A regional plant protection service sprays orchards, terraces and wet fields that tractors cannot enter. Its two-person crews arrive by van, work from field tracks and move several times a day. It will tender for a folding, battery-powered quadcopter that sprays crops from a 30 litre tank. The framework covers 200 aircraft a year. Bids are ranked on price, and crews must be able to replace damaged parts themselves.

The service already owns packs and chargers, so the aircraft must take its pack: 14 cells, 51.8 V, 30 Ah, 270 A continuous and 450 A for 10 s. The pack measures 103.5 × 252.5 mm in plan and 336 mm high, weighs 11.5 kg, and has a downward plug in a nose on one broad side. Crews change it at every refill.

The aircraft works in spray drift and is rinsed daily. It stands folded on sloping tracks, and it brakes hard at field ends with a full tank.

| Need | Target or limit |
|---|---|
| Liquid carried | 30 litres, 30 kg |
| Spray pressure and total flow | 4 bar, at least 7 l/min |
| Swath from 2 m height | at least 5 m |
| Hover with full tank, 20% charge left | at least 7 min |
| Peak thrust | at least 1.6 × loaded weight |
| Mass with pack, tank empty | at most 50 kg, a two-person lift |
| Folded size | at most 1.2 × 1.2 × 0.85 m |
| Unfolding | by hand, no tools, within 3 min |
| Parked folded | arms stay put on a 10° slope |
| Braking with full tank | 2 g along the flight |
| Weather | 0 to 40 °C, splashing to IPX4 |
| Price without pack and charger | at most €12,000 |

# The design

## What the numbers ask for

I budget 40.6 kg with the pack. A sum over all pieces gives an estimate of 45.7 kg, so I size for the heavier case: 75.7 kg loaded, or 186 N per rotor in hover. Each rotor is designed for a peak of 330 N.

Braking at 2 g with 30 kg of liquid and a 2.3 kg tank gives 634 N. I use 650 N.

## Rotors sized by the given pack

With 1,170 mm rotors the ideal hover power is 4 × 186^1.5 / √(2 × 1.2 × 1.075) = 6.3 kW. At 68% overall efficiency that is 9.3 kW, or 180 A. Using 24 of the 30 Ah gives 8 minutes. Rotors of 900 mm would need 1.3 times the power, 234 A, and last 6.2 minutes, which is too short.

The rotors stand on a 1,970 mm diagonal. Left and right axes are 1,317 mm apart, which leaves 147 mm between the discs.

## Folding four long arms round a small body

| Choice | Taken | Rejected, and why |
|---|---|---|
| Fold direction | sideways, about upright pins | downward: the rotor would hang 629 mm below a hinge that is only 522 mm up |
| Stowing | pinwheel: two arms across nose and tail, two along the sides | all along the sides: two 629 mm arms would collide between corners 488 mm apart |
| Lock | screwed sleeve with a cone | hook latch: it pulls at one point and does not take up wear |
| Heavy masses | tank in the middle, pack behind | pack in the middle: 177 mm would remain behind it for a 264 mm tank |
| Nozzles | a short bar under each motor | one wide boom: it needs folds of its own |

The arms fold by 125.5° and 119.5°. Each turns on two short 10 mm pins, one above and one below, so cables and hose pass between them.

At 330 N the hinge sees 330 × 0.629 = 208 N·m. The arm's root swings into a half shell. A sleeve slides down the arm, screws over the shell on a 6 mm pitch, and wedges the root home with a 12° cone. It seats 2.5 mm before the shoulder, which leaves 2.5 × tan 12° = 0.5 mm of radial wear to take up.

The arm is a 50 × 46 mm carbon tube. At the end of its bonded plug the moment is 330 × 0.517 = 171 N·m, which gives 49 MPa. The rivets sit at the side, on the neutral axis for lift.

## Torque and force at each axis

| Axis | Needed | Available |
|---|---|---|
| Rotor, hover at 2,200 rpm | 8.6 N·m (9.3 kW × 0.85 / 4) | 9 N·m rated |
| Rotor, peak | 16 N·m for 330 N | 16 N·m; 142 A in the phases, controller 200 A for 10 s |
| Lower rotor bearing | 330 N lift + 100 N preload | over 3 kN static (6003) |
| Fold, 10° slope | 4.9 kg × 9.81 × 0.63 × sin 10° = 5.3 N·m | about 8 N·m from disc springs, estimated |
| Pump | 27 W at 50% and 4,000 rpm: 0.13 N·m | 0.14 N·m |

The motors drive the propellers directly. No gearbox has to live in spray.

## Blades that fold, and what the price costs them

Each blade pulls about 8.3 kN at 3,400 rpm. A 7075 eye moulded into the root takes this off the pivot. If all of it passes the tang's first notches, the 94 mm² there see 88 MPa nominal. The nylon that holds the eye sees 8,300 / 340 = 24 MPa; its creep and fatigue, moist and warm, have still to be worked out before release. Hub and clamp plate hold the pivot from both sides.

Hand-laid carbon blades would be stiffer. At eight per aircraft the price aim rules them out, so I mould PA6-GF30. The blade stays 6 mm thick to 280 mm from its pivot, against flutter.

## Tank, pack and frame

The tank's middle lies 16 mm ahead of the rotors' centre, so emptying it shifts the trim by less than 30 × 9.81 × 0.016 = 4.7 N·m. Its shoulders rest on the side beams. Four M5 screws in blind inserts hold it, so no screw pierces the wall.

The pack drops into a tray hung from the beams on 4.76 mm hangers. Guides lead its corners in, and a socket with floating contacts takes the plug. Hover draws 180 of the pack's 270 A. The peak of 4 × 106 = 424 A is an estimate only 6% under its 450 A, so it must be measured, and thrust capped if it is higher. The modelled pack has a latch that hooks into the socket. The brief names none, so I must ask the buyer; without one, the tray needs its own.

The frame is four 30 × 60 × 2 mm box beams on milled corner blocks. A moulded carbon shell would need large moulds and hand lay-up.

Carbon legs lean outward at 21° onto bent aluminium skids, which puts the feet 596 mm apart across the aircraft.

## Putting liquid on the crop

Twelve 015 nozzles pass 0.68 l/min each at 4 bar, 8.2 l/min together. Two 5 l/min pumps feed six each. The fans lie across the flight. The outer nozzles are 787 mm from the centreline, so 110° fans from 2 m reach 0.79 + 2 × tan 55° = 3.6 m to each side.

## Materials and processes at 200 a year

| Pieces | Material | Process, and what it asks |
|---|---|---|
| Beams | 6061-T6 box | sawn and drilled; each pair is one part with the holes of both places |
| Corner blocks, lead covers, leg sockets | 6061-T6 | milled |
| Forks, sleeves, motor bases, rotor caps | 6061-T6 | turned, then milled |
| Arm roots | 7075-T6 | turned, then milled |
| Hubs, clamp plates, blade eyes | 7075-T6 | milled |
| Motor mounts | 6063-T6 | own extruded profile, milled |
| Shafts | stainless 303 | turned, bearing and press seats ground |
| Deck, belly plate, tray, hangers, tie, pump plate | 5052-H32 | laser-cut and bent |
| Blades, pods, spray bars | PA6-GF30 | injection moulded with draft |
| Hood, nose, tail and chin covers | ASA | injection moulded, 2.2 mm walls |
| Tank | HDPE | rotationally moulded, rounded, 3 mm wall |
| Tees, radar clamp, battery guides and shoes | PA12 | printed, no tooling |

Bought parts are the motor kits, controllers, pumps, nozzles, bearings, carbon tubes, battery socket, avionics, cameras and radar.

## Leads and hoses through the hinge

Two 8 AWG leads, a signal cable and an 8 mm hose run unbroken through each hinge; the front arms add an aerial lead. Stacked, they stand 28.2 mm high in a 29 mm liner. A lead carries 45 A in hover and about 106 A at peak. The mains run between tank and beam to a distribution board under the front deck.

The controllers are potted and sit fins up in the open air on the motor mounts. Boards are to be lacquered, which the model doesn't have yet; a deck wall and the belly plate screen the bay.

## Building and servicing it

1. Join beams and blocks; add hinge forks and landing gear.
2. Fit cross tie, battery tray, socket, the wired deck, cameras and nose panel.
3. Pin on the finished arms and plug them in while the bay is open.
4. Fit tail cover, tank, pumps, belly plate, chin and hood.
5. Fit the blades, then the pack.

Two screws release the hood. Four screws in the clamp plate free both blades of a rotor. The tank's strainer unscrews from below.

## Check against the brief

| Target | Verdict |
|---|---|
| 30 litres | estimated at 30.8 litres; to be tested by filling |
| 4 bar, 7 l/min | 8.2 l/min by nozzle rating; to be tested with hose losses |
| Swath 5 m | fans span 7.3 m in still air; even cover to be tested |
| Hover 7 min | 8 min calculated; to be tested |
| Thrust 1.6 × | missed until the blades are stiffer, as full torque brings moist ones within 1% of their flutter speed; 4 × 330 / 743 N = 1.8 if 330 N is reached; blades that do not twist would need 2,200 × √(330 / 186) = 2,930 rpm for it, more than the 2,600 expected of moist ones; to be tested on a stand |
| 50 kg | not shown yet: 40.6 kg budget, but 45.7 kg by the piece estimate, only 9% under the limit; pieces, leads and hoses must be weighed and summed before release |
| Folded size | met: about 1,060 × 1,070 × 760 mm |
| Unfolding in 3 min | no tools, four turns per sleeve; time to be tested |
| 10° slope | 8 against 5.3 N·m; friction to be tested |
| 2 g braking | 650 N from the tank, and 11.5 × 2 × 9.81 = 226 N from the pack; the strength of belly plate, tank inserts and tray under them must be worked out; to be tested |
| 0 to 40 °C, IPX4 | to be tested; the bay is screened from splashes but is not sealed |
| Repair by the crews | partly missed: blades, arms, landing gear and covers unscrew, but the frame's beams are bonded to their corner blocks; so I stock the bonded frame as one spare from before the first delivery, with its rivet nuts set, and crews screw all the rest onto it |
| €12,000 | not costed; pieces, moulds and assembly must be priced before the bid; moulded nylon blades, the beam frame, shared parts and printed small parts serve it |

The thinnest margin is blade flutter. Moist blades may flutter from about 2,620 rpm, and full motor torque reaches about 2,600. The first pair must be spun to full torque, moist and warm, before it flies. Before release the blades must also become stiffer in twist, with carbon fibre in the nylon instead of glass, which costs more, so that their flutter speed, worked out anew, lies well above the 2,930 rpm that they then need for 330 N. Flutter speed goes roughly with the root of the stiffness in twist, so a margin of 20% takes (1.2 × 2,930 / 2,620)² = 1.8 times as much. Whether carbon fibre alone gives that has to be worked out, because fibres that lie along the blade stiffen it less in twist than in bending; if it doesn't, the blade must also become thicker. The model doesn't have this change yet: its blades are still of glass-filled nylon. Hover torque also lies only 4% under the motor's rating at equal shares, and the pack behind the centre loads the rear rotors a little more. Their torque must be worked out from the weighed balance and set against the motor's rating at 40 °C; if that falls short, the motor must be stronger. The cover moulds are a heavy outlay for 200 sets a year; I accept it because nose, tail and chin covers have their screw wells moulded in.

design.py (build123d, millimetres) builds the pieces and their assembly, and ends with product, the parts list, where each made piece names the folder of its shop programs. Its other words: bodies: what moves as one, the first standing still; joins: how the copies of a body hold; joints: a tree, each at 0 in the pose drawn; stops: copies that meet at the end of a range; cables: drawn only; order: each copy with the way it comes from, and how far; show: about six seconds of the product at work; carries: the load of its use; yearly: how many are made in a year; spec: the ratings, loads, sizes and flows of such a product; drives: what moves each axis; tools: tool points with their payload; balances: it walks, flies, swims or balances. Part 1 of 5:

FILE: design.py
"""A folding quadcopter that sprays crops from a 30 litre tank. The nose points to -x, the right side to +y."""

from collections import namedtuple
from functools import cache
from itertools import product as pairs
from math import atan2, copysign, cos, degrees, hypot, radians, sin, sqrt, tan

from build123d import *


# ---------------------------------------------------------------- frame
CORNER_X, CORNER_Y = 244, 170  # where the beams' middles cross
ARM_Z = 522  # the middle of beams and arms
BEAM_W, BEAM_H, BEAM_WALL = 30, 60, 2
BEAM_RECESS, BEAM_RECESS_W, BEAM_RECESS_DEPTH, BEAM_RECESS_Z, BEAM_VENT_X, BEAM_VENT_D = (83, 200), 8, 0.4, 17, 71, 4  # in a side beam's outer face, from its middle
SHOULDER, SPIGOT, SPIGOT_PLAY, SPIGOT_HOLE_D = 32, 35, 0.1, 18  # of a corner block, along each beam
BEAM_SCREW_AT, BEAM_SCREW_Z = 12, 19  # from the beam's end, and from its middle
RIVET_NUT_D, RIVET_NUT_HEAD, RIVET_NUT_L, LOOM_TIE_X, LOOM_TIE_Z, LOOM_TIE_D = 6, 6.8, 9, 60, 500, 6.4
LINER_BORE, LINER_FLANGE, LINER_L = 29, 1.2, 60  # keeps the cables off the edges of their way
NOTCH_D, NOTCH_DEPTH = 24, 6.5  # in each end of a beam, round that liner
BLOCK_FRONT, WAY_D = 25, 32  # the face that takes the fork, and the cable way
FORK_PILOT_D, FORK_PILOT, FORK_SCREW_Z, BUFFER_Y, BUFFER_D = 38, 4, 24.5, 26, 12

# ---------------------------------------------------------------- fold and lock; along an arm, 0 is beside the hinge pin
ROOT = 62  # from the corner
PIN_OFFSET, PIN_D, PIN_SHOULDER, PIN_SINK = 12, 10, 14, 4.15
FOLD_ACROSS, FOLD_ALONG = 125.5, 119.5  # arms that lie across nose and tail, and along the sides
FORK_D, FORK_H, FORK_GAP, FORK_BACK, FORK_END, FORK_SIDE, FORK_STEP, FORK_FLOOR = 82, 69, 56.2, -17, 13, 23, 6, -0.5
SHELL_END, SHELL_BORE = 46, 54.2
LOCK_PITCH, LOCK_ROOT_D, LOCK_CREST_D, LOCK_TIP, LOCK_PLAY, LOCK_RELIEF = 6, 60, 65, 1.7, 0.6, 9
LOCK_SEAT, CONE_D, CONE_L, CONE_ANGLE = 15.5, 69.6, 9, 12  # the sleeve's mouth when its cone sits on the root's, 2.5 short of the fork's shoulder
RING_D, RING_FROM, RING_TO, RING_FLAT = 54, 12, 22, 29.8
PLUG, PLUG_LAND, PLUG_BOND, PLUG_BORE, ROOT_BORE = 90, 4, 0.2, 41, 31  # a land at each end centres the tube round the bond line
RIVET_D, RIVET_HEAD, RIVET_SUNK, ROOT_RIVETS, MOUNT_RIVETS = 4.1, 6.5, 0.3, (57, 97), (-278, -168)  # on the side that folds to the body
TONGUE_IN, TONGUE_OUT, TONGUE_FILLET = 16, 27, 2.3
BUSH_D, BUSH_FLANGE_D, BUSH_FLANGE, BUSH_L = 12, 18, 1, 7
DISC_SPRING, DISC_SPRING_FREE = (20, 10.2, 1.1), 1.55  # DIN 2093 A20, two nested under each pin
SLEEVE_D, SLEEVE_L, SLEEVE_PARKED, FLUTES, FLUTE_D, FLUTE_DEPTH, FLUTE_L = 75, 60, 169, 10, 19.05, 1.4, 46
SLEEVE_THREAD, SLEEVE_ROOM, SLEEVE_BORE, SLEEVE_SEAL_AT = 30, 43, 50.3, 51
TUBE_D, TUBE_BORE, ARM_L = 50, 46, 629
GLUE_GAP = 0.1

# ---------------------------------------------------------------- motor mount; 0 is the rotor's axis, at the height of the arm's middle
MOUNT_FROM, MOUNT_TO, MOUNT_W, MOUNT_TOP, MOUNT_DECK, MOUNT_WALL, SKIRT_BOTTOM = -290, 36, 60, 31, 5, 2.5, -6
SKIRT_WALL, SKIRT_STEP = 4.5, 13.5  # the skirts are thicker where the pods are screwed on
CLAMP_END, CLAMP_WALL, SLIT, LUG_W, LUG_BOTTOM, LUG_WAIST = -152, 3, 2, 22, -44, -35
LUGS_AT, LUG_L, LUG_SCREW_Z = (-266, -176), 24, -36
WINDOWS_AT, WINDOW_L, WINDOW_H, WINDOW_Z = (-248, -198), 28, 16, -3
STOP_PIN_AT, STOP_PIN_D, STOP_PIN_L = -156, 4, 10  # in a notch of the tube: it stops the mount and sets the rotor upright
WHIP_AT, WHIP_L, WHIP_STUD = (-223, -6), 82, 5
ESC_FROM, ESC_TO, ESC_TOP, ESC_BAND, ESC_NOSE, ESC_NOSE_W = -286, -143, 57, (-237, -206), (-136, -116), 28
ESC_SCREWS = list(pairs((-281, -148), (-22, 22)))
LID_TO, LID_H, LID_SCREWS = -62, 9, list(pairs((-135, -78), (-24, 24)))
POD_SCREWS = [(-115, 9, 4), (-3, 1, 3)]  # along, high, thread
POD_WALL, POD_FROM, POD_DRAFT, POD_MOUTH_D = 2.2, -144, 1.5, 128
POD_ROWS = [  # height, half the neck, half the waist, nose, half the nose
    (-38, 30, 36, 52, 27), (-34, 39, 47, 62, 36), (-26, 45, 57, 68, 42), (-11, 47, 72, 76, 45), (2, 48, 83, 82, 46),
    (14, 48, 86, 87, 47), (24, 47, 86, 89, 46), (32, 41, 84, 84, 46), (41, 22, 77, 72, 44)]

# ---------------------------------------------------------------- motor, 36 slots and 42 poles
MOTOR_D, BELL_BOTTOM, BELL_SEAM, BELL_RIM, BELL_SEAT, BELL_SEAT_D = 140, 46, 72, 83, 88, 64
VENTS, VENT_Z, VENT_H, VENT_POST, VENT_SAW_D = 9, 75, 5, 8, 32
BELL_CEILING, BELL_BORE, RING_BORE, BELL_SPIGOT = 80.5, 127, 133, 4
STATOR_D, STATOR_BORE, STATOR_Z, STATOR_H, AIR_GAP, SLOTS, POLES = 124, 84, 47, 20, 0.5, 36, 42
BASE_FOOT_D, BASE_FOOT_TOP, BASE_RIM_D, MOTOR_PCD, TOWER_D, TOWER_BORE = 60, 43, 88, 50, 44, 31
SPOKE_HOLES, SPOKE_HOLE_D, SPOKE_PCD = 8, 16, 63
SHAFT_D, BEARING_D, BEARING_W, BEARINGS_Z = 17, 35, 10, (39, 64)  # bearing 6003
SHAFT_HEAD_D, SHAFT_HEAD, SHAFT_SEAT_D, CAP_BOSS_D = 24, 3, 18, 30  # the cap's boss lengthens the shaft's seat
SHAFT_FIT, SHAFT_PLAY = 0.06, 0.015  # the ground shaft is pressed into the cap with retaining compound, and slides in its bearings
WAVE_SPRING_D, WAVE_SPRING_H, WAVE_SPRING_FREE, BEARING_FIT = 22, 2, 4, 0.03  # the seats grip the outer rings up to 90 C, and the retaining compound beyond

# ---------------------------------------------------------------- propeller
PIVOT, HUB_BOSS_D, HUB_END_R, HUB_UNDER, HUB_TOP, HUB_GAP, POST_L, POST_W = 55, 50, 15, 92, 99, 19, 48, 18
HUB_SCREWS = list(pairs((-11, 11), (-17, 17)))
PLATE_T, PLATE_WAIST, PLATE_CHAMFER, PLATE_SCREW_AT = 10, 22, 2.5, 17
PIVOT_SLEEVE_D, EYE_D, EYE_H, SHIM = 10, 29, 16.8, 1
EYE_BORE, EYE_BOSS_D, EYE_FLANGE_D, EYE_FILLET, TANG_Z, TANG_L, TANG_R = 10.1, 20, 23, 0.76, (-2.5, 4.5), 53, 2.5  # the metal eye in each blade's root
TANG_HALF, TANG_NOTCHES, TANG_KEY = (11, 5.5), (17, 27, 37, 47), (32, 5)  # half its width at pivot and tip; notches and a hole that the nylon fills
# The blade stays thick far out, so that it does not twist up and flutter
BLADE_ROWS = [  # from the pivot; leading edge: ahead, high; trailing edge: ahead, high; thickness
    (6, 10, 1, -10, -1, 6), (30, 25, 7, -27, -7, 6), (60, 38, 14, -46, -14, 6), (94, 43, 17, -60, -18, 6), (129, 43, 18, -59, -15, 6),
    (200, 41, 17, -49, -7, 6), (280, 39, 16, -41, -1, 6), (360, 36, 14, -32, 4, 5.8), (437, 35, 13, -22, 7, 5.5),
    (486, 32, 11, -16, 8, 4.5), (516, 21, 9, -13, 8, 3), (530, 6, 8, -12, 8, 1.4)]
BLADE_CAMBER, BLADE_EDGE = 0.035, 0.9
CUFF_L, CUFF_HALF, CUFF_TIP_R, CUFF_RISE, CUFF_TOP, CUFF_UNDER, CUFF_PIN = 58, 14, 7.5, 3.7, 8, -5.5, (21, 3)
ROTOR_HEADING = (81, 77.5, 81, 77)
BLADE_HEADING = ((-12, -4), (175, 168), (175.5, 168), (-16.5, -8.5))

# ---------------------------------------------------------------- spray drop, from the arm's middle
DROP_D, DROP_BOTTOM, DROP_FLANGE, DROP_FLANGE_D, DROP_BORE, DROP_PORT_Z = 22, -94, 5, 62, 12, -14
DROP_BOSS_D, DROP_BOSS_FROM = 28, -24  # round the port, for its thread and seal
ROD_D, ROD_IN, ROD_CATCH_D = 18, 30, 16
SEAL_BORE, SEAL_BORE_H, ROD_NOSE, ROD_SEAL_AT, ROD_PLAY = 16, 16, 22, 7, 0.1  # the O-ring is squeezed only below slit and catch hole
FAN_TURN, NOZZLE_NUT_AF, NOZZLE_NUT_H = 8, 14, 4  # the fans lie along the bar, turned so that they pass each other
BAR_TOP, BAR_W, BAR_H, BAR_WALL, BAR_HALF, BAR_KNEE, BAR_DROP, BAR_STUB = -207, 17, 14, 2.5, 128, 100, 7, 26
BAR_SOCKET_D, BAR_SOCKET_H, BAR_SEAT, BAR_COLLAR, BAR_BOSS_H = 24, 66, 2, 10, 10
BAR_TURN = (135, 45, 135, 45)  # from each arm: across the line of flight

# ---------------------------------------------------------------- landing gear
LEG_D, LEG_BORE, LEG_LEAN = 28, 25, 21
LEG_SOCKET_D, LEG_FLANGE, LEG_FLANGE_L, LEG_SOCKET_L, LEG_SEAT, LEG_SCREW_Y = 34, 12, 64, 54, 14, 24
SPLICE_HALF, SPLICE_BORE, SPLICE_PLAY = 50, 20, 0.3  # carries the bending from skid to leg, inside the tee
SKID_WALL, SKID_R, SKID_FOOT_END, SKID_ARCH_END, SKID_ARCH = 2, 56, 202, 137, 109
FOOT_D, FOOT_L, FOOT_AT, FOOT_RIBS, FOOT_BORE = 42, 38, 274, 8, 27
CROSSBAR_D, CROSSBAR_BORE, CROSSBAR_Z = 18, 15, 214
TEE_D, TEE_HALF, TEE_BRANCH_D, TEE_BRANCH, TEE_SEAT, TEE_LUG_D, TEE_LUG_W = 34, 41, 24, 44, 20, 10, 10
RADAR, RADAR_CLAMP_L, RADAR_CLAMP_WALL, RADAR_SCREWS = (98, 86, 15), 86, 2.5, [(17, -30), (17, 30)]

# ---------------------------------------------------------------- tank
TANK_FRONT, TANK_REAR, TANK_HALF, TANK_TOP, TANK_WALL, TANK_R, TANK_EDGE_R = -148, 116, 187, 690, 3, 12, 6.5
TANK_WAIST, TANK_STEP, TANK_STEP_END, TANK_CHINE, TANK_SUMP = 138, 325, -45, 277, 238
FRONT_RIBS, REAR_RIBS, RIB_R, RIB_DEPTH, RIB_HALF = (390, 440), (340, 410, 480), 25, 8, 95  # heights of the grooves that keep the walls from bulging
FILLER_AT, FILLER_LEAN, NECK_D, NECK_H, FILLER_BORE = (-38, 146, 692), 30, 88, 18, 76
FILLER_RING_D, FILLER_THREAD, FILLER_PITCH, FILLER_RING_H, CAP_D, CAP_FROM, CAP_TOP = 101, 96, 3, 38, 112, 21, 45
GAUGE_AT, OUTLET_AT, PORT_D = (-26, -42), (52, 0), 25
INSERT_D, INSERT_L, INSERT_PROUD, INSERT_THREAD = 10, 9, 1.5, 9  # inserts are melted into blind pockets: no screw pierces the wall
FRONT_INSERT_AT, PUMP_MOUNT, PUMP_MOUNT_Y, PUMP_MOUNT_Z = (116, 479), (15, 10), 108, 298

# ---------------------------------------------------------------- covers
COVER_WALL, WELL_SEAT, HINGE_ROOM, APRON_BOTTOM, APRON_HALF = 2.2, 2.5, 7, 500, 118
HOOD_ROWS = [  # height, near end, half the width, end of the side, tip, half the tip
    (540, 152, 187, 251, 328, 161), (611, 153.5, 185.5, 246, 326, 157), (670, 168, 152, 215, 306, 126)]
HOOD_CROWN = [(140, 663), (200, 661), (245, 653), (290, 637), (335, 612)]  # from the middle of the aircraft, height
NOSE = [(292, 500), (299, 548), (311, 572), (320, 594), (322, 607)]  # the face under the brow
TAIL_ROWS = [(540, 130, 187, 251, 308, 162), (578, 130, 186, 246, 307, 160), (630, 130, 143, 236, 300, 128)]
TAIL_CROWN = [(120, 621), (200, 622), (245, 618), (290, 606), (335, 588)]
CROWN_DROP, HOOD_BLEND, TAIL_FRONT = 12, 4.5, 150
PANE, PANE_Z = (88, 36, 2), 527
ANTENNA_AT, ANTENNA_SEAT, ANTENNA_D, ANTENNA_H = (-246, 165), 662, 24, 20
HOOD_SCREW_X, HOOD_SCREW_Z = -196, 565
TAIL_SCREW_Y, NOSE_SCREW_AT, CHIN_SCREW_Y = 82, (88, 514), 66
CHIN_ROWS = [(450, 234, 80, 250, 268, 58), (456, 229, 102, 252, 281, 80), (473, 226, 124, 256, 289, 104), (499, 225, 128, 258, 291, 116)]

# ---------------------------------------------------------------- battery bay, avionics and pumps
BATTERY, BATTERY_FRONT, BATTERY_TOP, PLUG_END, PLUG_HALF, PLUG_UNDER = (103.5, 252.5, 336), 124.5, 594, 284, 56, 572  # 14S 30 Ah pack
BATTERY_VOLTS, HOVER_AMPS, RATED_AMPS, PEAK_AMPS = 51.8, 180, 270, 450  # the peak for 10 s
BATTERY_R, GUIDE_PLAY, GUIDE_WALL, GUIDE_H, GUIDE_LEAD, GUIDE_FLARE, GUIDE_FLANGE = 18, 0.3, 6, 18, 10, 3.5, 4
LATCH_W, LATCH_ROOT, LATCH_WEB, LATCH_PAD, LATCH_HOOK = 36, (280, 586), (1.6, 7), 256, 2
SHEET, BEND_R = 2.28, 2.5
HANGER_SHEET, HANGER_BEND_R = 4.76, 6  # the hangers' flanges carry the pack through a landing
HANGER_X, HANGER_Y, HANGER_W, HANGER_BOTTOM, HANGER_SCREW_Y, TRAY_SCREWS_X, TRAY_SCREW_Z, TRAY_LIP = 166, 128, 56, 236, 7, (-18, 18), 244, 20
TIE_X, TIE_H, TIE_WEB, TIE_TAB, TIE_SCREW_AT, TANK_SCREW_Y, TIE_FOOT_Y = TANK_REAR + INSERT_PROUD, 16, 30, 24, 17, 95, 60
DECK_FRONT, DECK_REAR, DECK_HALF, DECK_SCREW_Y, TAB_H, TAB_W = -290, -155, 184, 98, 21, 22
BAY_WALL_HALF, BELLY_LIP, HOSE_GROMMET_AT, LEAD_GROMMET_AT = 120, 23, (-178, 101), (-188, 136)
POWER_BOARD, POWER_BOARD_AT, POWER_BOARD_HOLES, STANDOFF = (66, 150, 2.4), (-193, 0), list(pairs((-26, 26), (-26, 26))), 10
ARM_SOCKETS, MAINS_TERMINALS, SMALL_SOCKETS = list(pairs((-14, 14), (-50, 50))), [(-11, 18), (-11, -18)], [(19, y) for y in (-18, -6, 6, 18)]
BULLET_PITCH, BULLET_PIN_HOLE, TERMINAL_HOLE, XT30_PITCH, LEAD_L = 12, 5.3, 8.4, 5, 3.5
HUB_BOARD, HUB_BOARD_AT, HUB_BOARD_HOLES = (60, 76, 1.6), (-195, -84), list(pairs((-26, 26), (-34, 34)))
CONTROLLER, CONTROLLER_AT, PAD_T = (54, 72, 20), (-200, 0), 4
MODULES = {"Radio": ((-196, 84), (56, 56, 24)), "RTK receiver": ((-268, -52), (36, 52, 14)), "Power module": ((-268, 52), (36, 52, 16))}
PUMP_AT, PUMP_D, PUMP_FEET, PUMP_PLATE_TOP, METER_Z, METER_EAR = (-98, 48, 273), 60, list(pairs((-22, 22), (-36, 36))), 312, 346, 52
SOCKET_EAR, CAMERA_EAR = 38, 48

FRAME_TOP, FRAME_BOTTOM = ARM_Z + BEAM_H / 2, ARM_Z - BEAM_H / 2
END_FACE, SIDE_INSIDE = CORNER_X + BEAM_W / 2, CORNER_Y - BEAM_W / 2
TRAY_TOP, DECK_TOP = BATTERY_TOP - BATTERY[2], FRAME_TOP + SHEET
METER_X, PUMP_PLATE_REAR = TANK_FRONT - INSERT_PROUD - PUMP_MOUNT[1] - SHEET, TANK_STEP_END - INSERT_PROUD - PUMP_MOUNT[1]
PITCHES = {3: 0.5, 4: 0.7, 5: 0.8, 6: 1, 8: 1.25, 10: 1.5}
UP, DOWN = (0, 0, 1), (0, 0, -1)
LOW = (Align.CENTER, Align.CENTER, Align.MIN)
SUB = Mode.SUBTRACT


# ================================================================ shapes that recur
def polar(r, angle):
    return r * cos(radians(angle)), r * sin(radians(angle))


def outline(corners, plane=Plane.XY):
    """A closed wire through corners (x, y) or (x, y, radius)."""
    points, ends, edges = [Vector(*c[:2]) for c in corners], [], []
    for k, corner in enumerate(corners):
        p, r = points[k], corner[2] if len(corner) > 2 else 0
        back, on = (points[k - 1] - p).normalized(), (points[(k + 1) % len(points)] - p).normalized()
        half = radians(back.get_angle(on)) / 2
        ends.append((p + back * (r / tan(half)), p + (back + on).normalized() * (r / sin(half) - r), p + on * (r / tan(half))) if r else (p,))
    for k, end in enumerate(ends):
        if len(end) == 3:
            edges.append(Edge.make_three_point_arc(*end))
        if (ends[(k + 1) % len(ends)][0] - end[-1]).length > 1e-6:
            edges.append(Edge.make_line(end[-1], ends[(k + 1) % len(ends)][0]))
    return plane.from_local_coords(Wire(edges))


def shape(corners, plane=Plane.XY):
    return Face(outline(corners, plane))


def section(profile):
    """Half the section of a round piece, from (radius, height)."""
    return shape(profile, Plane.XZ)


def both_sides(half):
    """An outline from its corners on the +y side."""
    return [*half, *((x, -y, *r) for x, y, *r in reversed(half) if y)]


def window(x0, x1, y0, y1, r):
    return [(x0, y0, r), (x1, y0, r), (x1, y1, r), (x0, y1, r)]


def slab(x, y, z):
    """A block between two values on each axis."""
    (x0, x1), (y0, y1), (z0, z1) = sorted(x), sorted(y), sorted(z)
    return Solid.make_box(x1 - x0, y1 - y0, z1 - z0, Plane((x0, y0, z0)))


def rod(at, along, d, length, end_d=None):
    plane = Plane(at, z_dir=along)
    return Solid.make_cone(d / 2, end_d / 2, length, plane) if end_d else Solid.make_cylinder(d / 2, length, plane)


def prism(corners, plane, length):
    return Solid.extrude(shape(corners, plane), plane.z_dir * length)


def drafted_slot(a, b, d, z0, z1, draft=1):
    """A slot from a to b, which narrows from z0 to z1."""
    length, turn = (Vector(b) - Vector(a)).length, degrees(atan2(b[1] - a[1], b[0] - a[0]))
    radii = ((z0, d / 2), (z1, d / 2 - abs(z1 - z0) * tan(radians(draft))))
    return Pos(a) * Rot(Z=turn) * Solid.make_loft([outline([(-r, -r, r), (length + r, -r, r), (length + r, r, r), (-r, r, r)], level(z)) for z, r in radii], True)


def groove(z0, z1, d):
    return Solid.revolve(section([(d / 2, z0), (d / 2 + 20, z0), (d / 2 + 20, z1), (d / 2, z1)]), 360, Axis.Z)


def level(z):
    return Plane.XY.offset(z)


# A hole: its mouth, its way, the drill and its depth; tap: the thread and its depth; flat: the floor is flat; sink: the countersink
Drilling = namedtuple("Drilling", "at along d depth tap tap_depth pitch flat sink", defaults=(0, 0, 0, False, 0))


def tapped(at, along, d, depth, pitch=0):
    """A thread of that depth, over three more pitches of drilled hole."""
    step = pitch or PITCHES[d]
    return Drilling(at, along, round(d - step, 1), round(depth + 3 * step, 1), d, depth, step)


def through(at, along, d, thick, thread=False, pitch=0):
    """A plain or tapped hole through a wall."""
    step = pitch or PITCHES.get(d, 0)
    return Drilling(at, along, round(d - step, 1), thick + 3.5 * step, d, thick + 2 * step, step) if thread else Drilling(at, along, d, thick + 0.3)


def drilled(holes):
    """What those holes take away."""
    out = []
    for h in holes:
        r = h.d / 2
        mouth = [(h.tap / 2, 0), (h.tap / 2, h.tap_depth), (r, h.tap_depth)] if h.tap else [(h.sink / 2, 0), (r, h.sink / 2 - r)] if h.sink else [(r, 0)]
        profile = [(0, 0), *mouth, (r, h.depth), (0, h.depth + (0 if h.flat else r * tan(radians(31))))]
        out.append(Plane(h.at, z_dir=h.along).location * Solid.revolve(section(profile), 360, Axis.Z))
    return out


def threads(holes):
    return [{"male": False, "d": h.tap, "pitch": h.pitch, "from": list(h.at), "to": list(Vector(h.at) + Vector(h.along) * h.tap_depth)} for h in holes if h.tap]


# ================================================================ frame
def beam_holes(half):
    return [through((x * (half - BEAM_SCREW_AT), -BEAM_W / 2, z * BEAM_SCREW_Z), (0, 1, 0), 6.6, BEAM_WALL) for x, z in pairs((-1, 1), (-1, 1))]


def beam_notches(half):
    """They are cut with an annular cutter."""
    return [through((x * (half + NOTCH_D / 2 - NOTCH_DEPTH), -BEAM_W / 2, 0), (0, 1, 0), NOTCH_D, BEAM_WALL) for x in (-1, 1)]


def in_wall(at, along):
    """For an M4 rivet nut with a flush head."""
    return through(at, along, RIVET_NUT_D, BEAM_WALL)._replace(sink=RIVET_NUT_HEAD)


SIDE_HALF, END_HALF = CORNER_X - SHOULDER, CORNER_Y - SHOULDER
# Both side beams are one piece, and both end beams another: each has the holes of either place. Its inner face is -y.
SIDE_BEAM_HOLES = [*beam_holes(SIDE_HALF), *beam_notches(SIDE_HALF),
                   *(in_wall((x * HANGER_X, y * HANGER_SCREW_Y, z * BEAM_H / 2), (0, 0, -z)) for x, y, z in pairs((-1, 1), repeat=3)),
                   *(in_wall((x * (TIE_X + TIE_SCREW_AT), -BEAM_W / 2, (BEAM_H - TIE_H) / 2), (0, 1, 0)) for x in (-1, 1)),
                   *(through((x * LOOM_TIE_X, -BEAM_W / 2, LOOM_TIE_Z - ARM_Z), (0, 1, 0), LOOM_TIE_D, BEAM_WALL) for x in (-1, 1)),
                   *(through((x * BEAM_VENT_X, BEAM_W / 2, BEAM_RECESS_Z), (0, -1, 0), BEAM_VENT_D, BEAM_WALL) for x in (-1, 1))]
BEAM_RECESSES = [window(*sorted(side * x for x in BEAM_RECESS), BEAM_RECESS_Z - BEAM_RECESS_W / 2, BEAM_RECESS_Z + BEAM_RECESS_W / 2, BEAM_RECESS_W / 2) for side in (-1, 1)]
RECESS_FLOOR = Plane.XZ.offset(BEAM_RECESS_DEPTH - BEAM_W / 2)
END_BEAM_HOLES = [*beam_holes(END_HALF), *beam_notches(END_HALF),
                  *(in_wall((side * x, 0, BEAM_H / 2), DOWN) for side, x in pairs((-1, 1), (SOCKET_EAR, TAIL_SCREW_Y, DECK_SCREW_Y))),
                  *(in_wall((side * CHIN_SCREW_Y, 0, -BEAM_H / 2), UP) for side in (-1, 1)),
                  *(in_wall((side * x, BEAM_W / 2, z - ARM_Z), (0, -1, 0)) for side, (x, z) in pairs((-1, 1), ((CAMERA_EAR, PANE_Z), NOSE_SCREW_AT)))]


def beam(half, holes, recesses=()):
    with BuildPart() as part:
        with BuildSketch(Plane.YZ):
            RectangleRounded(BEAM_W, BEAM_H, BEAM_WALL)
            Rectangle(BEAM_W - 2 * BEAM_WALL, BEAM_H - 2 * BEAM_WALL, mode=SUB)
        extrude(amount=half, both=True)
        add([*drilled(holes), *(prism(recess, RECESS_FLOOR, -1) for recess in recesses)], mode=SUB)
    return part.part


@cache
def make_side_beam():
    return beam(SIDE_HALF, SIDE_BEAM_HOLES, BEAM_RECESSES)


@cache
def make_end_beam():
    return beam(END_HALF, END_BEAM_HOLES)


# The corner block: +x points out along the diagonal. On a spigot's plane, z runs along the beam and x toward the bay.
SPIGOTS = [Plane((*polar(SHOULDER, side * 135), 0), (*polar(1, -side * 135), 0), (*polar(1, side * 135), 0)) for side in (1, -1)]
SPIGOT_W, SPIGOT_H = (size - 2 * (BEAM_WALL + SPIGOT_PLAY) for size in (BEAM_W, BEAM_H))
BLOCK_BACK = -(SHOULDER + BEAM_W / 2) / sqrt(2)
BLOCK_CROTCH = (SHOULDER - BEAM_W / 2) / sqrt(2)
BLOCK_TIPS = [tuple(SPIGOTS[0].from_local_coords((x * BEAM_W / 2, 0, SPIGOT)))[:2] for x in (-1, 1)]
BLOCK_PLAN = both_sides([(BLOCK_FRONT, -BLOCK_BACK, 3), (-BLOCK_CROTCH, -BLOCK_BACK, 10), *BLOCK_TIPS, (BLOCK_BACK, BLOCK_CROTCH, 10)])
SPIGOT_HOLES = [hole for p in SPIGOTS for hole in (
    *(tapped(tuple(p.from_local_coords((SPIGOT_W / 2, y * BEAM_SCREW_Z, BEAM_SCREW_AT))), tuple(-p.x_dir), 6, 15.5) for y in (-1, 1)),
    Drilling(tuple(p.from_local_coords((SPIGOT_W / 2, 0, SPIGOT / 2))), tuple(-p.x_dir), SPIGOT_HOLE_D, SPIGOT_W + 0.3))]
REGISTER = FORK_PILOT + LINER_FLANGE + 0.3
BLOCK_LEG_HOLES = [tapped((0, side * LEG_SCREW_Y, -BEAM_H / 2), UP, 6, 13.5) for side in (-1, 1)]
BLOCK_FRONT_HOLES = [tapped((BLOCK_FRONT, BUFFER_Y, 0), (-1, 0, 0), 6, 14), *(through((BLOCK_FRONT, 0, z * FORK_SCREW_Z), (-1, 0, 0), 6.6, BLOCK_FRONT - BLOCK_BACK) for z in (-1, 1))]


@cache
def make_corner_block():
    with BuildPart() as part:
        extrude(shape(BLOCK_PLAN), BEAM_H / 2, both=True)
        for plane in SPIGOTS:
            split(bisect_by=plane, keep=Keep.BOTTOM)
        with BuildSketch(*SPIGOTS):
            RectangleRounded(SPIGOT_W, SPIGOT_H, 1)
        extrude(amount=SPIGOT)
        for plane in SPIGOTS:
            chamfer(part.faces().sort_by(Axis(plane.origin, plane.z_dir))[-1].edges(), 1)
        add(rod((BLOCK_FRONT, 0, 0), (-1, 0, 0), WAY_D, BLOCK_FRONT - BLOCK_BACK + 4), mode=SUB)
        add(rod((BLOCK_FRONT, 0, 0), (-1, 0, 0), FORK_PILOT_D, REGISTER), mode=SUB)
        add(rod((BLOCK_FRONT, 0, 0), (-1, 0, 0), FORK_PILOT_D + 1, 0.5, FORK_PILOT_D), mode=SUB)
        add(drilled([*SPIGOT_HOLES, *BLOCK_LEG_HOLES, *BLOCK_FRONT_HOLES]), mode=SUB)
    return part.part


LINER_OUTSIDE = [(WAY_D / 2 - 0.6, LINER_L), (WAY_D / 2 - 0.1, LINER_L - 1), (WAY_D / 2 - 0.1, LINER_FLANGE), (FORK_PILOT_D / 2 - 0.5, LINER_FLANGE), (FORK_PILOT_D / 2 - 0.5, 0)]
LINER_INSIDE = [(LINER_BORE / 2 + 0.5, LINER_L), (LINER_BORE / 2, LINER_L - 0.5), (LINER_BORE / 2, 1), (LINER_BORE / 2 + 1, 0)]


@cache
def make_arm_grommet():
    """Its flange is shut in between corner block and fork."""
    with BuildPart() as part:
        revolve(section([*LINER_OUTSIDE, *reversed(LINER_INSIDE)]), Axis.Z)
    return part.part


# ================================================================ fold and lock; on fork and sleeve z runs along the arm, and y is up
def lock_groove(floor_r, open_r, z, turns):
    """The groove of the lock's coarse thread, one turn at a time, from height z on the +x side."""
    wide = LOCK_TIP / 2 + abs(open_r - floor_r) * tan(radians(30))
    flanks = section([(floor_r, z - LOCK_TIP / 2), (open_r, z - wide), (open_r, z + wide), (floor_r, z + LOCK_TIP / 2)])
    turn = Solid.sweep(flanks, Edge.make_helix(LOCK_PITCH, LOCK_PITCH, floor_r, center=(0, 0, z)), is_frenet=True)
    return [Pos(0, 0, k * LOCK_PITCH) * turn for k in range(turns)]


FORK_FLANGE = BLOCK_FRONT - ROOT
LOCK_FROM = FORK_END + LOCK_RELIEF
FORK_OUTSIDE = [(FORK_PILOT_D / 2 - 0.52, FORK_FLANGE - FORK_PILOT), (FORK_PILOT_D / 2 - 0.02, FORK_FLANGE - FORK_PILOT + 0.5), (FORK_PILOT_D / 2 - 0.02, FORK_FLANGE), (FORK_D / 2 - 1, FORK_FLANGE),
                (FORK_D / 2, FORK_FLANGE + 1), (FORK_D / 2, FORK_END - 1), (FORK_D / 2 - 1, FORK_END), (LOCK_ROOT_D / 2 - 0.2, FORK_END), (LOCK_ROOT_D / 2 - 0.2, LOCK_FROM),
                (LOCK_CREST_D / 2, LOCK_FROM), (LOCK_CREST_D / 2, SHELL_END - 3), (LOCK_CREST_D / 2 - 3, SHELL_END)]
FORK_INSIDE = [(SHELL_BORE / 2 + 0.5, SHELL_END), (SHELL_BORE / 2, SHELL_END - 0.5), (SHELL_BORE / 2, FORK_BACK), (WAY_D / 2, FORK_BACK), (WAY_D / 2, FORK_FLANGE - FORK_PILOT)]
FORK_HOLES = [tapped((0, y * FORK_SCREW_Z, FORK_FLANGE), UP, 6, 13.5) for y in (-1, 1)]
FORK_GROOVE_Z = LOCK_FROM - LOCK_PITCH
FORK_POCKET = [(y, z, *r) for z, y, *r in both_sides([(FORK_BACK, FORK_GAP / 2, 6.5), (60, FORK_GAP / 2)])]


@cache
def make_hinge_fork():
    with BuildPart() as part:
        revolve(section(FORK_OUTSIDE + FORK_INSIDE), Axis.Z)
        for turn in lock_groove(LOCK_ROOT_D / 2, LOCK_CREST_D / 2 + 0.4, FORK_GROOVE_Z, 6):
            add(turn & slab((-40, 5), (-40, 40), (FORK_END + 1, 60)), mode=SUB)
        add(slab((FORK_FLOOR, 50), (-50, 50), (FORK_END, 60)), mode=SUB)  # the half shell
        add(prism(FORK_POCKET, Plane.YZ.offset(FORK_FLOOR), 50), mode=SUB)
        add(slab((FORK_STEP, 50), (-FORK_GAP / 2, FORK_GAP / 2), (-60, 60)), mode=SUB)
        add(slab((FORK_SIDE, 50), (-50, 50), (-60, 60)), mode=SUB)
        for side in (-1, 1):
            add(slab((-50, 50), (side * FORK_H / 2, side * 50), (-60, 60)), mode=SUB)
        add(rod((PIN_OFFSET, -50, 0), (0, 1, 0), BUSH_D, 100), mode=SUB)
        add(drilled(FORK_HOLES), mode=SUB)
    return part.part


def cone_r(depth):
    """The lock's cone, that far inside the sleeve's mouth."""
    return CONE_D / 2 - depth * tan(radians(CONE_ANGLE))


ROOT_PLUG_D, PLUG_END_AT = TUBE_BORE - GLUE_GAP, RING_TO + PLUG
ROOT_OUTSIDE = [(ROOT_PLUG_D / 2 - 0.6, PLUG_END_AT), (ROOT_PLUG_D / 2, PLUG_END_AT - 1), (ROOT_PLUG_D / 2, RING_TO), *((cone_r(x - LOCK_SEAT), x) for x in (RING_TO, RING_FROM))]
ROOT_INSIDE = [(PLUG_BORE / 2 + 0.5, PLUG_END_AT), (PLUG_BORE / 2, PLUG_END_AT - 0.5), (PLUG_BORE / 2, RING_TO + 10), (ROOT_BORE / 2, RING_TO)]
ROOT_BOND = (RING_TO + PLUG_LAND, PLUG_END_AT - 1 - PLUG_LAND, TUBE_BORE - 2 * PLUG_BOND)
ROOT_RIVET_HOLES = [through((x, ROOT_BOND[2] / 2, 0), (0, -1, 0), RIVET_D, 3) for x in ROOT_RIVETS]
ROOT_HOLES = [hole for side in (-1, 1) for hole in (
    Drilling((0, PIN_OFFSET, side * TONGUE_OUT), (0, 0, -side), PIN_D, PIN_SINK, flat=True),
    through((0, PIN_OFFSET, side * TONGUE_OUT), (0, 0, -side), 8, TONGUE_OUT - TONGUE_IN, thread=True))]


def root_head(x):
    """Seen along the arm: one half lies in the fork's shell; of the cone, two pads stay on the other half."""
    half = RING_D / 2
    return outline([(-half, -half, half), (RING_FLAT, -half), (RING_FLAT, half), (-half, half, half)], Plane.YZ.offset(x))


@cache
def make_arm_root():
    tongue = [(-PIN_OFFSET, 0, PIN_OFFSET), (RING_FROM, 0), (RING_FROM, 2 * PIN_OFFSET), (-PIN_OFFSET, 2 * PIN_OFFSET, PIN_OFFSET)]
    slot = both_sides([(-2 * PIN_OFFSET, TONGUE_IN), (RING_FROM, TONGUE_IN, TONGUE_FILLET)])
    with BuildPart() as part:
        revolve(shape([(x, r) for r, x in (*ROOT_OUTSIDE, (ROOT_BORE / 2, RING_FROM), *reversed(ROOT_INSIDE))]), Axis.X)
        add(Rot(Y=90) * groove(*ROOT_BOND), mode=SUB)
        extrude(Face(root_head(RING_FROM)), PLUG_END_AT, dir=(1, 0, 0), mode=Mode.INTERSECT)
        add(prism(tongue, level(-TONGUE_OUT), 2 * TONGUE_OUT) - prism(slot, Plane.XZ.offset(-40), 80))
        add(rod((0, 0, 0), (1, 0, 0), ROOT_BORE, RING_TO), mode=SUB)
        add(drilled(ROOT_HOLES + ROOT_RIVET_HOLES), mode=SUB)
    return part.part


SLEEVE_MINOR, SLEEVE_MAJOR = LOCK_ROOT_D + LOCK_PLAY, LOCK_CREST_D + LOCK_PLAY
SLEEVE_OUTSIDE = [(SLEEVE_D / 2 - 0.5, 0), (SLEEVE_D / 2, 0.5), (SLEEVE_D / 2, FLUTE_L), (SLEEVE_D / 2 - 3, FLUTE_L + 3), (30, SLEEVE_L - 1), (28.5, SLEEVE_L)]
SLEEVE_SEAL = (SLEEVE_SEAL_AT - 1.35, SLEEVE_SEAL_AT + 1.35, TUBE_D + 3.4)  # groove for an O-ring 50 x 2
SLEEVE_INSIDE = [(SLEEVE_BORE / 2 + 0.5, SLEEVE_L), (SLEEVE_BORE / 2, SLEEVE_L - 0.5), (SLEEVE_BORE / 2, SLEEVE_ROOM + 1), (SLEEVE_BORE / 2 + 1, SLEEVE_ROOM),
                 (SLEEVE_MINOR / 2, SLEEVE_ROOM), (SLEEVE_MINOR / 2, CONE_L + 2), (cone_r(CONE_L), CONE_L), (cone_r(0), 0)]
SLEEVE_RELIEF_D = SLEEVE_MAJOR + 0.6
SLEEVE_GROOVE_Z = FORK_GROOVE_Z - LOCK_SEAT + LOCK_PITCH / 2
FLUTE_AT = (SLEEVE_D + FLUTE_D) / 2 - FLUTE_DEPTH


@cache
def make_lock_sleeve():
    """Screwed onto the fork's half shell, its cone wedges the arm's root into that shell."""
    with BuildPart() as part:
        revolve(section(SLEEVE_OUTSIDE + SLEEVE_INSIDE), Axis.Z)
        add(rod((0, 0, SLEEVE_THREAD), UP, SLEEVE_RELIEF_D, SLEEVE_ROOM - SLEEVE_THREAD), mode=SUB)
        add(rod((0, 0, SLEEVE_SEAL[0]), UP, SLEEVE_SEAL[2], SLEEVE_SEAL[1] - SLEEVE_SEAL[0]), mode=SUB)
        for turn in lock_groove(SLEEVE_MAJOR / 2, SLEEVE_MINOR / 2 - 0.4, SLEEVE_GROOVE_Z, 5):
            add(turn, mode=SUB)
        with PolarLocations(FLUTE_AT, FLUTES, 18):
            Cylinder(FLUTE_D / 2, SLEEVE_L, align=LOW, mode=SUB)
    return part.part


def tube(d, bore, length):
    with BuildPart() as part:
        with BuildSketch():
            Circle(d / 2)
            Circle(bore / 2, mode=SUB)
        extrude(amount=length)
    return part.part


def rivet_hole(at, along, thick, sunk=0):
    return through(at, along, RIVET_D, thick)._replace(sink=RIVET_HEAD + 2 * sunk)


@cache
def make_arm_tube():
    """It comes cut, notched and drilled in one jig, so that the rivets and the stop pin keep hinge and rotor parallel."""
    start, wall = ARM_L - RING_TO, (TUBE_D - TUBE_BORE) / 2 + 1
    with BuildPart() as part:
        add(tube(TUBE_D, TUBE_BORE, start + CLAMP_END))
        add(drilled([*(rivet_hole((TUBE_D / 2, 0, x - RING_TO), (-1, 0, 0), wall, RIVET_SUNK) for x in ROOT_RIVETS),
                     *(through((TUBE_D / 2, 0, start + x), (-1, 0, 0), RIVET_D, wall) for x in MOUNT_RIVETS)]), mode=SUB)
        with BuildSketch(Plane.XZ), Locations((0, start + STOP_PIN_AT + 5)):
            SlotCenterToCenter(10, STOP_PIN_D + 0.05, rotation=90)
        extrude(amount=-TUBE_D, mode=SUB)
    return part.part


# ================================================================ motor mount
DECK_UNDER, CHANNEL_W = MOUNT_TOP - MOUNT_DECK, MOUNT_W - 2 * SKIRT_WALL
MOTOR_SCREWS = [polar(MOTOR_PCD / 2, 45 + 90 * k) for k in range(4)]
MOUNT_DECK_HOLES = [*(through((x, y, DECK_UNDER), UP, 5.5, MOUNT_DECK) for x, y in MOTOR_SCREWS), through((0, 0, DECK_UNDER), UP, 16, MOUNT_DECK)]
MOUNT_JIG_HOLES = [*(through((x, y, MOUNT_TOP), DOWN, 3, MOUNT_DECK, thread=True) for x, y in ESC_SCREWS + LID_SCREWS),
                   *(through((x, side * MOUNT_W / 2, z), (0, -side, 0), d, SKIRT_WALL, thread=True) for (x, z, d), side in pairs(POD_SCREWS, (-1, 1))),
                   *(Drilling((x, -LUG_W / 2, LUG_SCREW_Z), (0, 1, 0), 5, LUG_W / 2 + 3, 6, LUG_W / 2 + 1, 1) for x in LUGS_AT),
                   *(through((x, LUG_W / 2, LUG_SCREW_Z), (0, -1, 0), 6.6, (LUG_W - SLIT) / 2) for x in LUGS_AT),
                   tapped((*WHIP_AT, LUG_WAIST), UP, 4, WHIP_STUD + 1.1),
                   *(rivet_hole((x, MOUNT_W / 2, 0), (0, -1, 0), (MOUNT_W - TUBE_D) / 2 + 1) for x in MOUNT_RIVETS)]
STOP_PIN_HOLE = through((STOP_PIN_AT, 0, MOUNT_TOP), DOWN, STOP_PIN_D, MOUNT_DECK + 4)
ESC_WINDOW = [(x, y, 8.5) for x, y in both_sides([(ESC_NOSE[0] - 4, ESC_NOSE_W / 2 + 4), (ESC_NOSE[1] + 4, ESC_NOSE_W / 2 + 4)])]
CHANNEL = both_sides([(CLAMP_END, CHANNEL_W / 2, 8.5), (MOUNT_TO + 30, CHANNEL_W / 2)])
LUG_GAPS = [(MOUNT_FROM - 10, LUGS_AT[0] - LUG_L / 2), (LUGS_AT[0] + LUG_L / 2, LUGS_AT[1] - LUG_L / 2), (LUGS_AT[1] + LUG_L / 2, CLAMP_END + 10)]


def mount_profile():
    """The extruded section: a deck with two skirts over a ring."""
    ring = TUBE_D / 2 + CLAMP_WALL
    with BuildSketch() as corners:
        with Locations((0, (DECK_UNDER + SKIRT_STEP) / 2)):
            Rectangle(MOUNT_W - 2 * MOUNT_WALL, DECK_UNDER - SKIRT_STEP)
        Rectangle(30, 100, mode=SUB)
        Circle(ring, mode=SUB)
        fillet(corners.vertices(), 0.6)
    with BuildSketch() as profile:
        Circle(ring)
        with Locations((0, (MOUNT_TOP + SKIRT_BOTTOM) / 2)):
            Rectangle(MOUNT_W, MOUNT_TOP - SKIRT_BOTTOM)
        with Locations((0, LUG_BOTTOM / 2)):
            Rectangle(LUG_W, -LUG_BOTTOM)
        Circle(TUBE_D / 2, mode=SUB)
        add(corners.sketch, mode=SUB)
    return profile.sketch


@cache
def make_motor_mount():
    with BuildPart() as part:
        extrude(Plane.YZ.offset(MOUNT_FROM) * mount_profile(), MOUNT_TO - MOUNT_FROM, dir=(1, 0, 0))
        add(slab((CLAMP_END, MOUNT_TO), (-40, 40), (-50, SKIRT_BOTTOM)), mode=SUB)
        add(slab((MOUNT_FROM, CLAMP_END), (-SLIT / 2, SLIT / 2), (LUG_BOTTOM, 0)), mode=SUB)
        add(prism(CHANNEL, level(-50), 50 + DECK_UNDER), mode=SUB)
        add(prism(ESC_WINDOW, level(20), 20), mode=SUB)
        add([slab(gap, (-20, 20), (-50, LUG_WAIST)) for gap in LUG_GAPS], mode=SUB)
        with BuildSketch(Plane.XZ):
            with Locations([(x, WINDOW_Z) for x in WINDOWS_AT]):
                SlotOverall(WINDOW_L, WINDOW_H)
        extrude(amount=MOUNT_W, both=True, mode=SUB)
        add(drilled([*MOUNT_DECK_HOLES, *MOUNT_JIG_HOLES, STOP_PIN_HOLE]), mode=SUB)
    return part.part


LID_PLAN = [(x, y, 2) for x, y in both_sides([(ESC_TO + 0.5, MOUNT_W / 2), (LID_TO, MOUNT_W / 2)])]
LID_PAD, LID_WAY, LID_SKIN = 4, 34, 1.5
LID_NOTCHES = [[(x + a * 4, y + b * (10 if b * y > 0 else 4), 3.5) for a, b in ((-1, -1), (1, -1), (1, 1), (-1, 1))] for x, y in LID_SCREWS]
LID_HOLES = [through((x, y, LID_PAD), DOWN, 3.4, LID_PAD) for x, y in LID_SCREWS]


@cache
def make_lead_cover():
    with BuildPart() as part:
        extrude(shape(LID_PLAN), LID_H, dir=UP)
        add(slab((ESC_TO - 5, LID_TO + 5), (-LID_WAY / 2, LID_WAY / 2), (0, LID_H - LID_SKIN)), mode=SUB)
        add([prism(notch, level(LID_PAD), LID_H) for notch in LID_NOTCHES], mode=SUB)
        add(drilled(LID_HOLES), mode=SUB)
    return part.part


@cache
def make_speed_controller():
    half, root = MOUNT_W / 2, MOUNT_TOP + 12
    with BuildPart() as part:
        add(prism(both_sides([(ESC_FROM, half, 4), (ESC_TO, half, 2)]), level(MOUNT_TOP), root - MOUNT_TOP))
        rib = [(y, z) for z, y in both_sides([(root, half - 1), (ESC_TOP - 5, half - 1), (ESC_TOP, half - 5)])]
        add(prism(rib, Plane.YZ.offset(ESC_BAND[0]), ESC_BAND[1] - ESC_BAND[0]))
        add([prism(rib, Plane.YZ.offset(x), 2) for x in (*range(ESC_BAND[0] - 5, ESC_FROM + 8, -5), *range(ESC_BAND[1] + 3, ESC_TO - 10, 5))])
        add(slab((ESC_TO - 15, ESC_TO), (-1.5, 1.5), (root + 3, ESC_TOP)), mode=SUB)  # a notch in the last fin
        add(prism([(ESC_FROM, root), (ESC_FROM + 7, root), (ESC_FROM + 7, ESC_TOP - 3), (ESC_FROM + 4, ESC_TOP - 3), (ESC_FROM, ESC_TOP - 8)], Plane.XZ.offset(-17), 34))
        add(slab((ESC_TO, ESC_NOSE[1]), (-ESC_NOSE_W / 2, ESC_NOSE_W / 2), (MOUNT_TOP, MOUNT_TOP + 7)))
        add(slab(ESC_NOSE, (-ESC_NOSE_W / 2, ESC_NOSE_W / 2), (0, MOUNT_TOP)))  # its terminals hang through the deck
        for x, y in ESC_SCREWS:
            add([rod((x, y, MOUNT_TOP), UP, 3.4, 6), rod((x, y, MOUNT_TOP + 5), UP, 6.5, 30)], mode=SUB)
    return part.part


@cache
def make_whip_antenna():
    with BuildPart() as part:
        revolve(section([(0, WHIP_STUD), (2, WHIP_STUD), (2, 0), (4.5, 0), (4.5, -50), (2.8, -WHIP_L, 1.5), (0, -WHIP_L)]), Axis.Z)
    return part.part


# ================================================================ motor
TOWER_TOP, SEAT_R = BEARINGS_Z[1] + BEARING_W, (BEARING_D - BEARING_FIT) / 2  # the bearings, 2RS C3, are pressed in with retaining compound
BASE_OUTSIDE = [(BASE_FOOT_D / 2 - 0.5, MOUNT_TOP), (BASE_FOOT_D / 2, MOUNT_TOP + 0.5), (BASE_FOOT_D / 2, BASE_FOOT_TOP), (BASE_RIM_D / 2, BASE_FOOT_TOP), (BASE_RIM_D / 2, STATOR_Z),
                (STATOR_BORE / 2 - 0.02, STATOR_Z), (STATOR_BORE / 2 - 0.02, STATOR_Z + STATOR_H - 1), (STATOR_BORE / 2 - 1, STATOR_Z + STATOR_H),
                (TOWER_D / 2, STATOR_Z + STATOR_H), (TOWER_D / 2, TOWER_TOP - 0.5), (TOWER_D / 2 - 0.5, TOWER_TOP)]
BASE_INSIDE = [(SEAT_R + 0.5, TOWER_TOP), (SEAT_R, TOWER_TOP - 0.5), (SEAT_R, BEARINGS_Z[1]), (TOWER_BORE / 2, BEARINGS_Z[1]),
               (TOWER_BORE / 2, BEARINGS_Z[0] + BEARING_W), (SEAT_R, BEARINGS_Z[0] + BEARING_W), (SEAT_R, MOUNT_TOP + 0.5), (SEAT_R + 0.5, MOUNT_TOP)]

BASE_HOLES = [tapped((x, y, MOUNT_TOP), UP, 5, 11.5) for x, y in MOTOR_SCREWS]
SPOKE_WINDOWS = [polar(SPOKE_PCD / 2, 22.5 + 360 * k / SPOKE_HOLES) for k in range(SPOKE_HOLES)]


@cache
def make_motor_base():
    with BuildPart() as part:
        revolve(section(BASE_OUTSIDE + BASE_INSIDE), Axis.Z)
        with Locations([(x, y, BASE_FOOT_TOP - 0.5) for x, y in SPOKE_WINDOWS]):
            Cylinder(SPOKE_HOLE_D / 2, 40, align=LOW, mode=SUB)
        add(drilled(BASE_HOLES), mode=SUB)
    return part.part


@cache
def make_stator():
    bore, tip, top = STATOR_BORE / 2, STATOR_D / 2, STATOR_Z + STATOR_H
    with BuildPart() as part:
        revolve(section([(bore, STATOR_Z), (bore + 4, STATOR_Z), (bore + 4, STATOR_Z - 4), (tip - 3, STATOR_Z - 4), (tip - 3, STATOR_Z), (tip, STATOR_Z),
                         (tip, top), (tip - 3, top), (tip - 3, top + 4), (bore + 4, top + 4), (bore + 4, top), (bore, top)]), Axis.Z)
        with Locations((0, 0, STATOR_Z - 5)), PolarLocations(tip, SLOTS):
            Box(2 * (tip - bore - 3.5), 1.6, STATOR_H + 10, align=LOW, mode=SUB)
    return part.part


@cache
def make_magnet_ring():
    inner = STATOR_D / 2 + AIR_GAP
    with BuildPart() as part:
        with BuildSketch(level(BELL_BOTTOM)):
            Circle(MOTOR_D / 2)
            Circle(RING_BORE / 2, mode=SUB)
        extrude(amount=BELL_SEAM - BELL_BOTTOM)
        with Locations((0, 0, STATOR_Z)), PolarLocations(inner + 2.5, POLES):
            Box(5, 7.5, STATOR_H, align=LOW)
    return part.part


CAP_BOSS_END = TOWER_TOP + WAVE_SPRING_H
CAP_OUTSIDE = [(RING_BORE / 2 - 0.52, BELL_SEAM - BELL_SPIGOT), (RING_BORE / 2 - 0.02, BELL_SEAM - BELL_SPIGOT + 0.5), (RING_BORE / 2 - 0.02, BELL_SEAM), (MOTOR_D / 2, BELL_SEAM),
               (MOTOR_D / 2, BELL_RIM - 0.8), (MOTOR_D / 2 - 0.8, BELL_RIM), (BELL_SEAT_D / 2 + 1.5, BELL_SEAT - 1.5), (BELL_SEAT_D / 2, BELL_SEAT)]
CAP_INSIDE = [(SHAFT_SEAT_D / 2 + 0.5, BELL_SEAT), (SHAFT_SEAT_D / 2, BELL_SEAT - 0.5), (SHAFT_SEAT_D / 2, CAP_BOSS_END), (CAP_BOSS_D / 2, CAP_BOSS_END), (CAP_BOSS_D / 2, BELL_CEILING),
              (BELL_BORE / 2, BELL_CEILING), (BELL_BORE / 2, BELL_SEAM - BELL_SPIGOT)]
CAP_HOLES = [through((x, y, BELL_SEAT), DOWN, 4, BELL_SEAT - BELL_CEILING, thread=True) for x, y in HUB_SCREWS]
VENT_SAW_AT = BELL_BORE / 2 - 3 + VENT_SAW_D / 2
VENT_SWEEP = 360 / VENTS - degrees((VENT_POST + 25) / (MOTOR_D / 2))


@cache
def make_rotor_cap():
    with BuildPart() as part:
        revolve(section(CAP_OUTSIDE + CAP_INSIDE), Axis.Z)
        with BuildSketch(level(VENT_Z)):
            for k in range(VENTS):
                SlotArc(Edge.make_circle(VENT_SAW_AT, start_angle=(k * 360 / VENTS) - VENT_SWEEP / 2, end_angle=(k * 360 / VENTS) + VENT_SWEEP / 2), VENT_SAW_D)
        extrude(amount=VENT_H, mode=SUB)
        add(drilled(CAP_HOLES), mode=SUB)
    return part.part


# The washer is screwed tight on the shaft's end and hands the lift to the lower bearing. The upper inner ring slides, and a wave spring under the cap's boss loads both with 100 N.
SHAFT_BOTTOM, JOURNAL_R, PRESSED_R = BEARINGS_Z[0], (SHAFT_D - SHAFT_PLAY) / 2, (SHAFT_SEAT_D + SHAFT_FIT) / 2
SHAFT_OUTSIDE = [(JOURNAL_R - 0.6, SHAFT_BOTTOM), (JOURNAL_R, SHAFT_BOTTOM + 1), (JOURNAL_R, CAP_BOSS_END), (PRESSED_R, CAP_BOSS_END + 1), (PRESSED_R, BELL_SEAT), (SHAFT_HEAD_D / 2 - 0.02, BELL_SEAT),
                 (SHAFT_HEAD_D / 2 - 0.02, BELL_SEAT + SHAFT_HEAD - 0.5), (SHAFT_HEAD_D / 2 - 0.52, BELL_SEAT + SHAFT_HEAD)]
SHAFT_HOLES = [tapped((0, 0, SHAFT_BOTTOM), UP, 10, 16.5)]


@cache
def make_motor_shaft():
    with BuildPart() as part:
        revolve(section([(0, SHAFT_BOTTOM), *SHAFT_OUTSIDE, (0, BELL_SEAT + SHAFT_HEAD)]), Axis.Z)
        add(drilled(SHAFT_HOLES), mode=SUB)
    return part.part


WAVE_SPRING = (WAVE_SPRING_D, SHAFT_D + 0.5, WAVE_SPRING_H)
PIVOT_SLEEVE = (PIVOT_SLEEVE_D, 6.2, HUB_GAP)
BLADE_SHIM = (EYE_D, PIVOT_SLEEVE_D + 0.4, SHIM)


def ball_row(play=0):
    return Pos(0, 0, BEARING_W / 2) * Solid.make_torus((SHAFT_D + BEARING_D) / 4, 2.4 + play)


@cache
def make_bearing_inner():
    with BuildPart() as part:
        add(tube(22.8, SHAFT_D, BEARING_W))
        add(ball_row(0.02), mode=SUB)
    return part.part


@cache
def make_bearing_outer():
    """With its balls, as one ring."""
    with BuildPart() as part:
        add([tube(BEARING_D, 23, BEARING_W), ball_row()])
    return part.part


# ================================================================ propeller clamp
def lozenge(waist):
    """The clamp's outline: round ends about the pivots, and a swell in the middle."""
    end = HUB_END_R
    half = [(-PIVOT - end, end, end), (-PIVOT + 24, end, 28), (0, waist + 3.5, 20), (PIVOT - 24, end, 28), (PIVOT + end, end, end)]
    return both_sides(half)


HUB_WAIST, POST_TOP = 29, HUB_TOP + HUB_GAP
HUB_SINK, PIVOT_SINK, PLATE_SINK = 4.3, 6, 4.5  # counterbores
POST = [(x, y, POST_W / 2) for x, y in both_sides([(-POST_L / 2, POST_W / 2), (POST_L / 2, POST_W / 2)])]
HUB_HOLES = [*(through((x * PIVOT, 0, HUB_TOP), DOWN, 6, HUB_TOP - HUB_UNDER, thread=True) for x in (-1, 1)),
             *(tapped((x * PLATE_SCREW_AT, 0, POST_TOP), DOWN, 4, 12) for x in (-1, 1)),
             *(through((x, y, HUB_TOP), DOWN, 4.5, HUB_TOP - BELL_SEAT) for x, y in HUB_SCREWS),
             *(Drilling((x, y, HUB_TOP), DOWN, 8, HUB_SINK, flat=True) for x, y in HUB_SCREWS), through((0, 0, POST_TOP), DOWN, 8, POST_TOP - BELL_SEAT)]
PLATE_HOLES = [through((0, 0, PLATE_T), DOWN, 8, PLATE_T), *(hole for x in (-1, 1) for hole in (
    through((x * PIVOT, 0, PLATE_T), DOWN, 6.1, PLATE_T), Drilling((x * PIVOT, 0, PLATE_T), DOWN, 11, PIVOT_SINK, flat=True),
    through((x * PLATE_SCREW_AT, 0, PLATE_T), DOWN, 4.5, PLATE_T), Drilling((x * PLATE_SCREW_AT, 0, PLATE_T), DOWN, 8, PLATE_SINK, flat=True)))]


@cache
def make_blade_hub():
    with BuildPart() as part:
        add(rod((0, 0, BELL_SEAT), UP, HUB_BOSS_D, HUB_UNDER - BELL_SEAT))
        add(prism(lozenge(HUB_WAIST), level(HUB_UNDER), HUB_TOP - HUB_UNDER))
        add(prism(POST, level(HUB_TOP), HUB_GAP))
        add(rod((0, 0, BELL_SEAT), UP, SHAFT_HEAD_D, SHAFT_HEAD + 0.5), mode=SUB)
        add(rod((0, 0, BELL_SEAT), UP, SHAFT_HEAD_D + 1, 0.5, SHAFT_HEAD_D), mode=SUB)
        add(drilled(HUB_HOLES), mode=SUB)
    return part.part


@cache
def make_clamp_plate():
    with BuildPart() as part:
        add(prism(lozenge(PLATE_WAIST), Plane.XY, PLATE_T))
        chamfer(part.faces().sort_by(Axis.Z)[-1].edges(), PLATE_CHAMFER)
        add(drilled(PLATE_HOLES), mode=SUB)
    return part.part


@cache
def make_pivot_sleeve():
    return tube(*PIVOT_SLEEVE)


@cache
def make_blade_shim():
    return tube(*BLADE_SHIM)


# ================================================================ spray drop
DROP_UNDER, DROP_FLAT, PORT_FLAT = DECK_UNDER - DROP_FLANGE, CHANNEL_W / 2 - 0.5, DROP_BOSS_D / 2 - 2.5
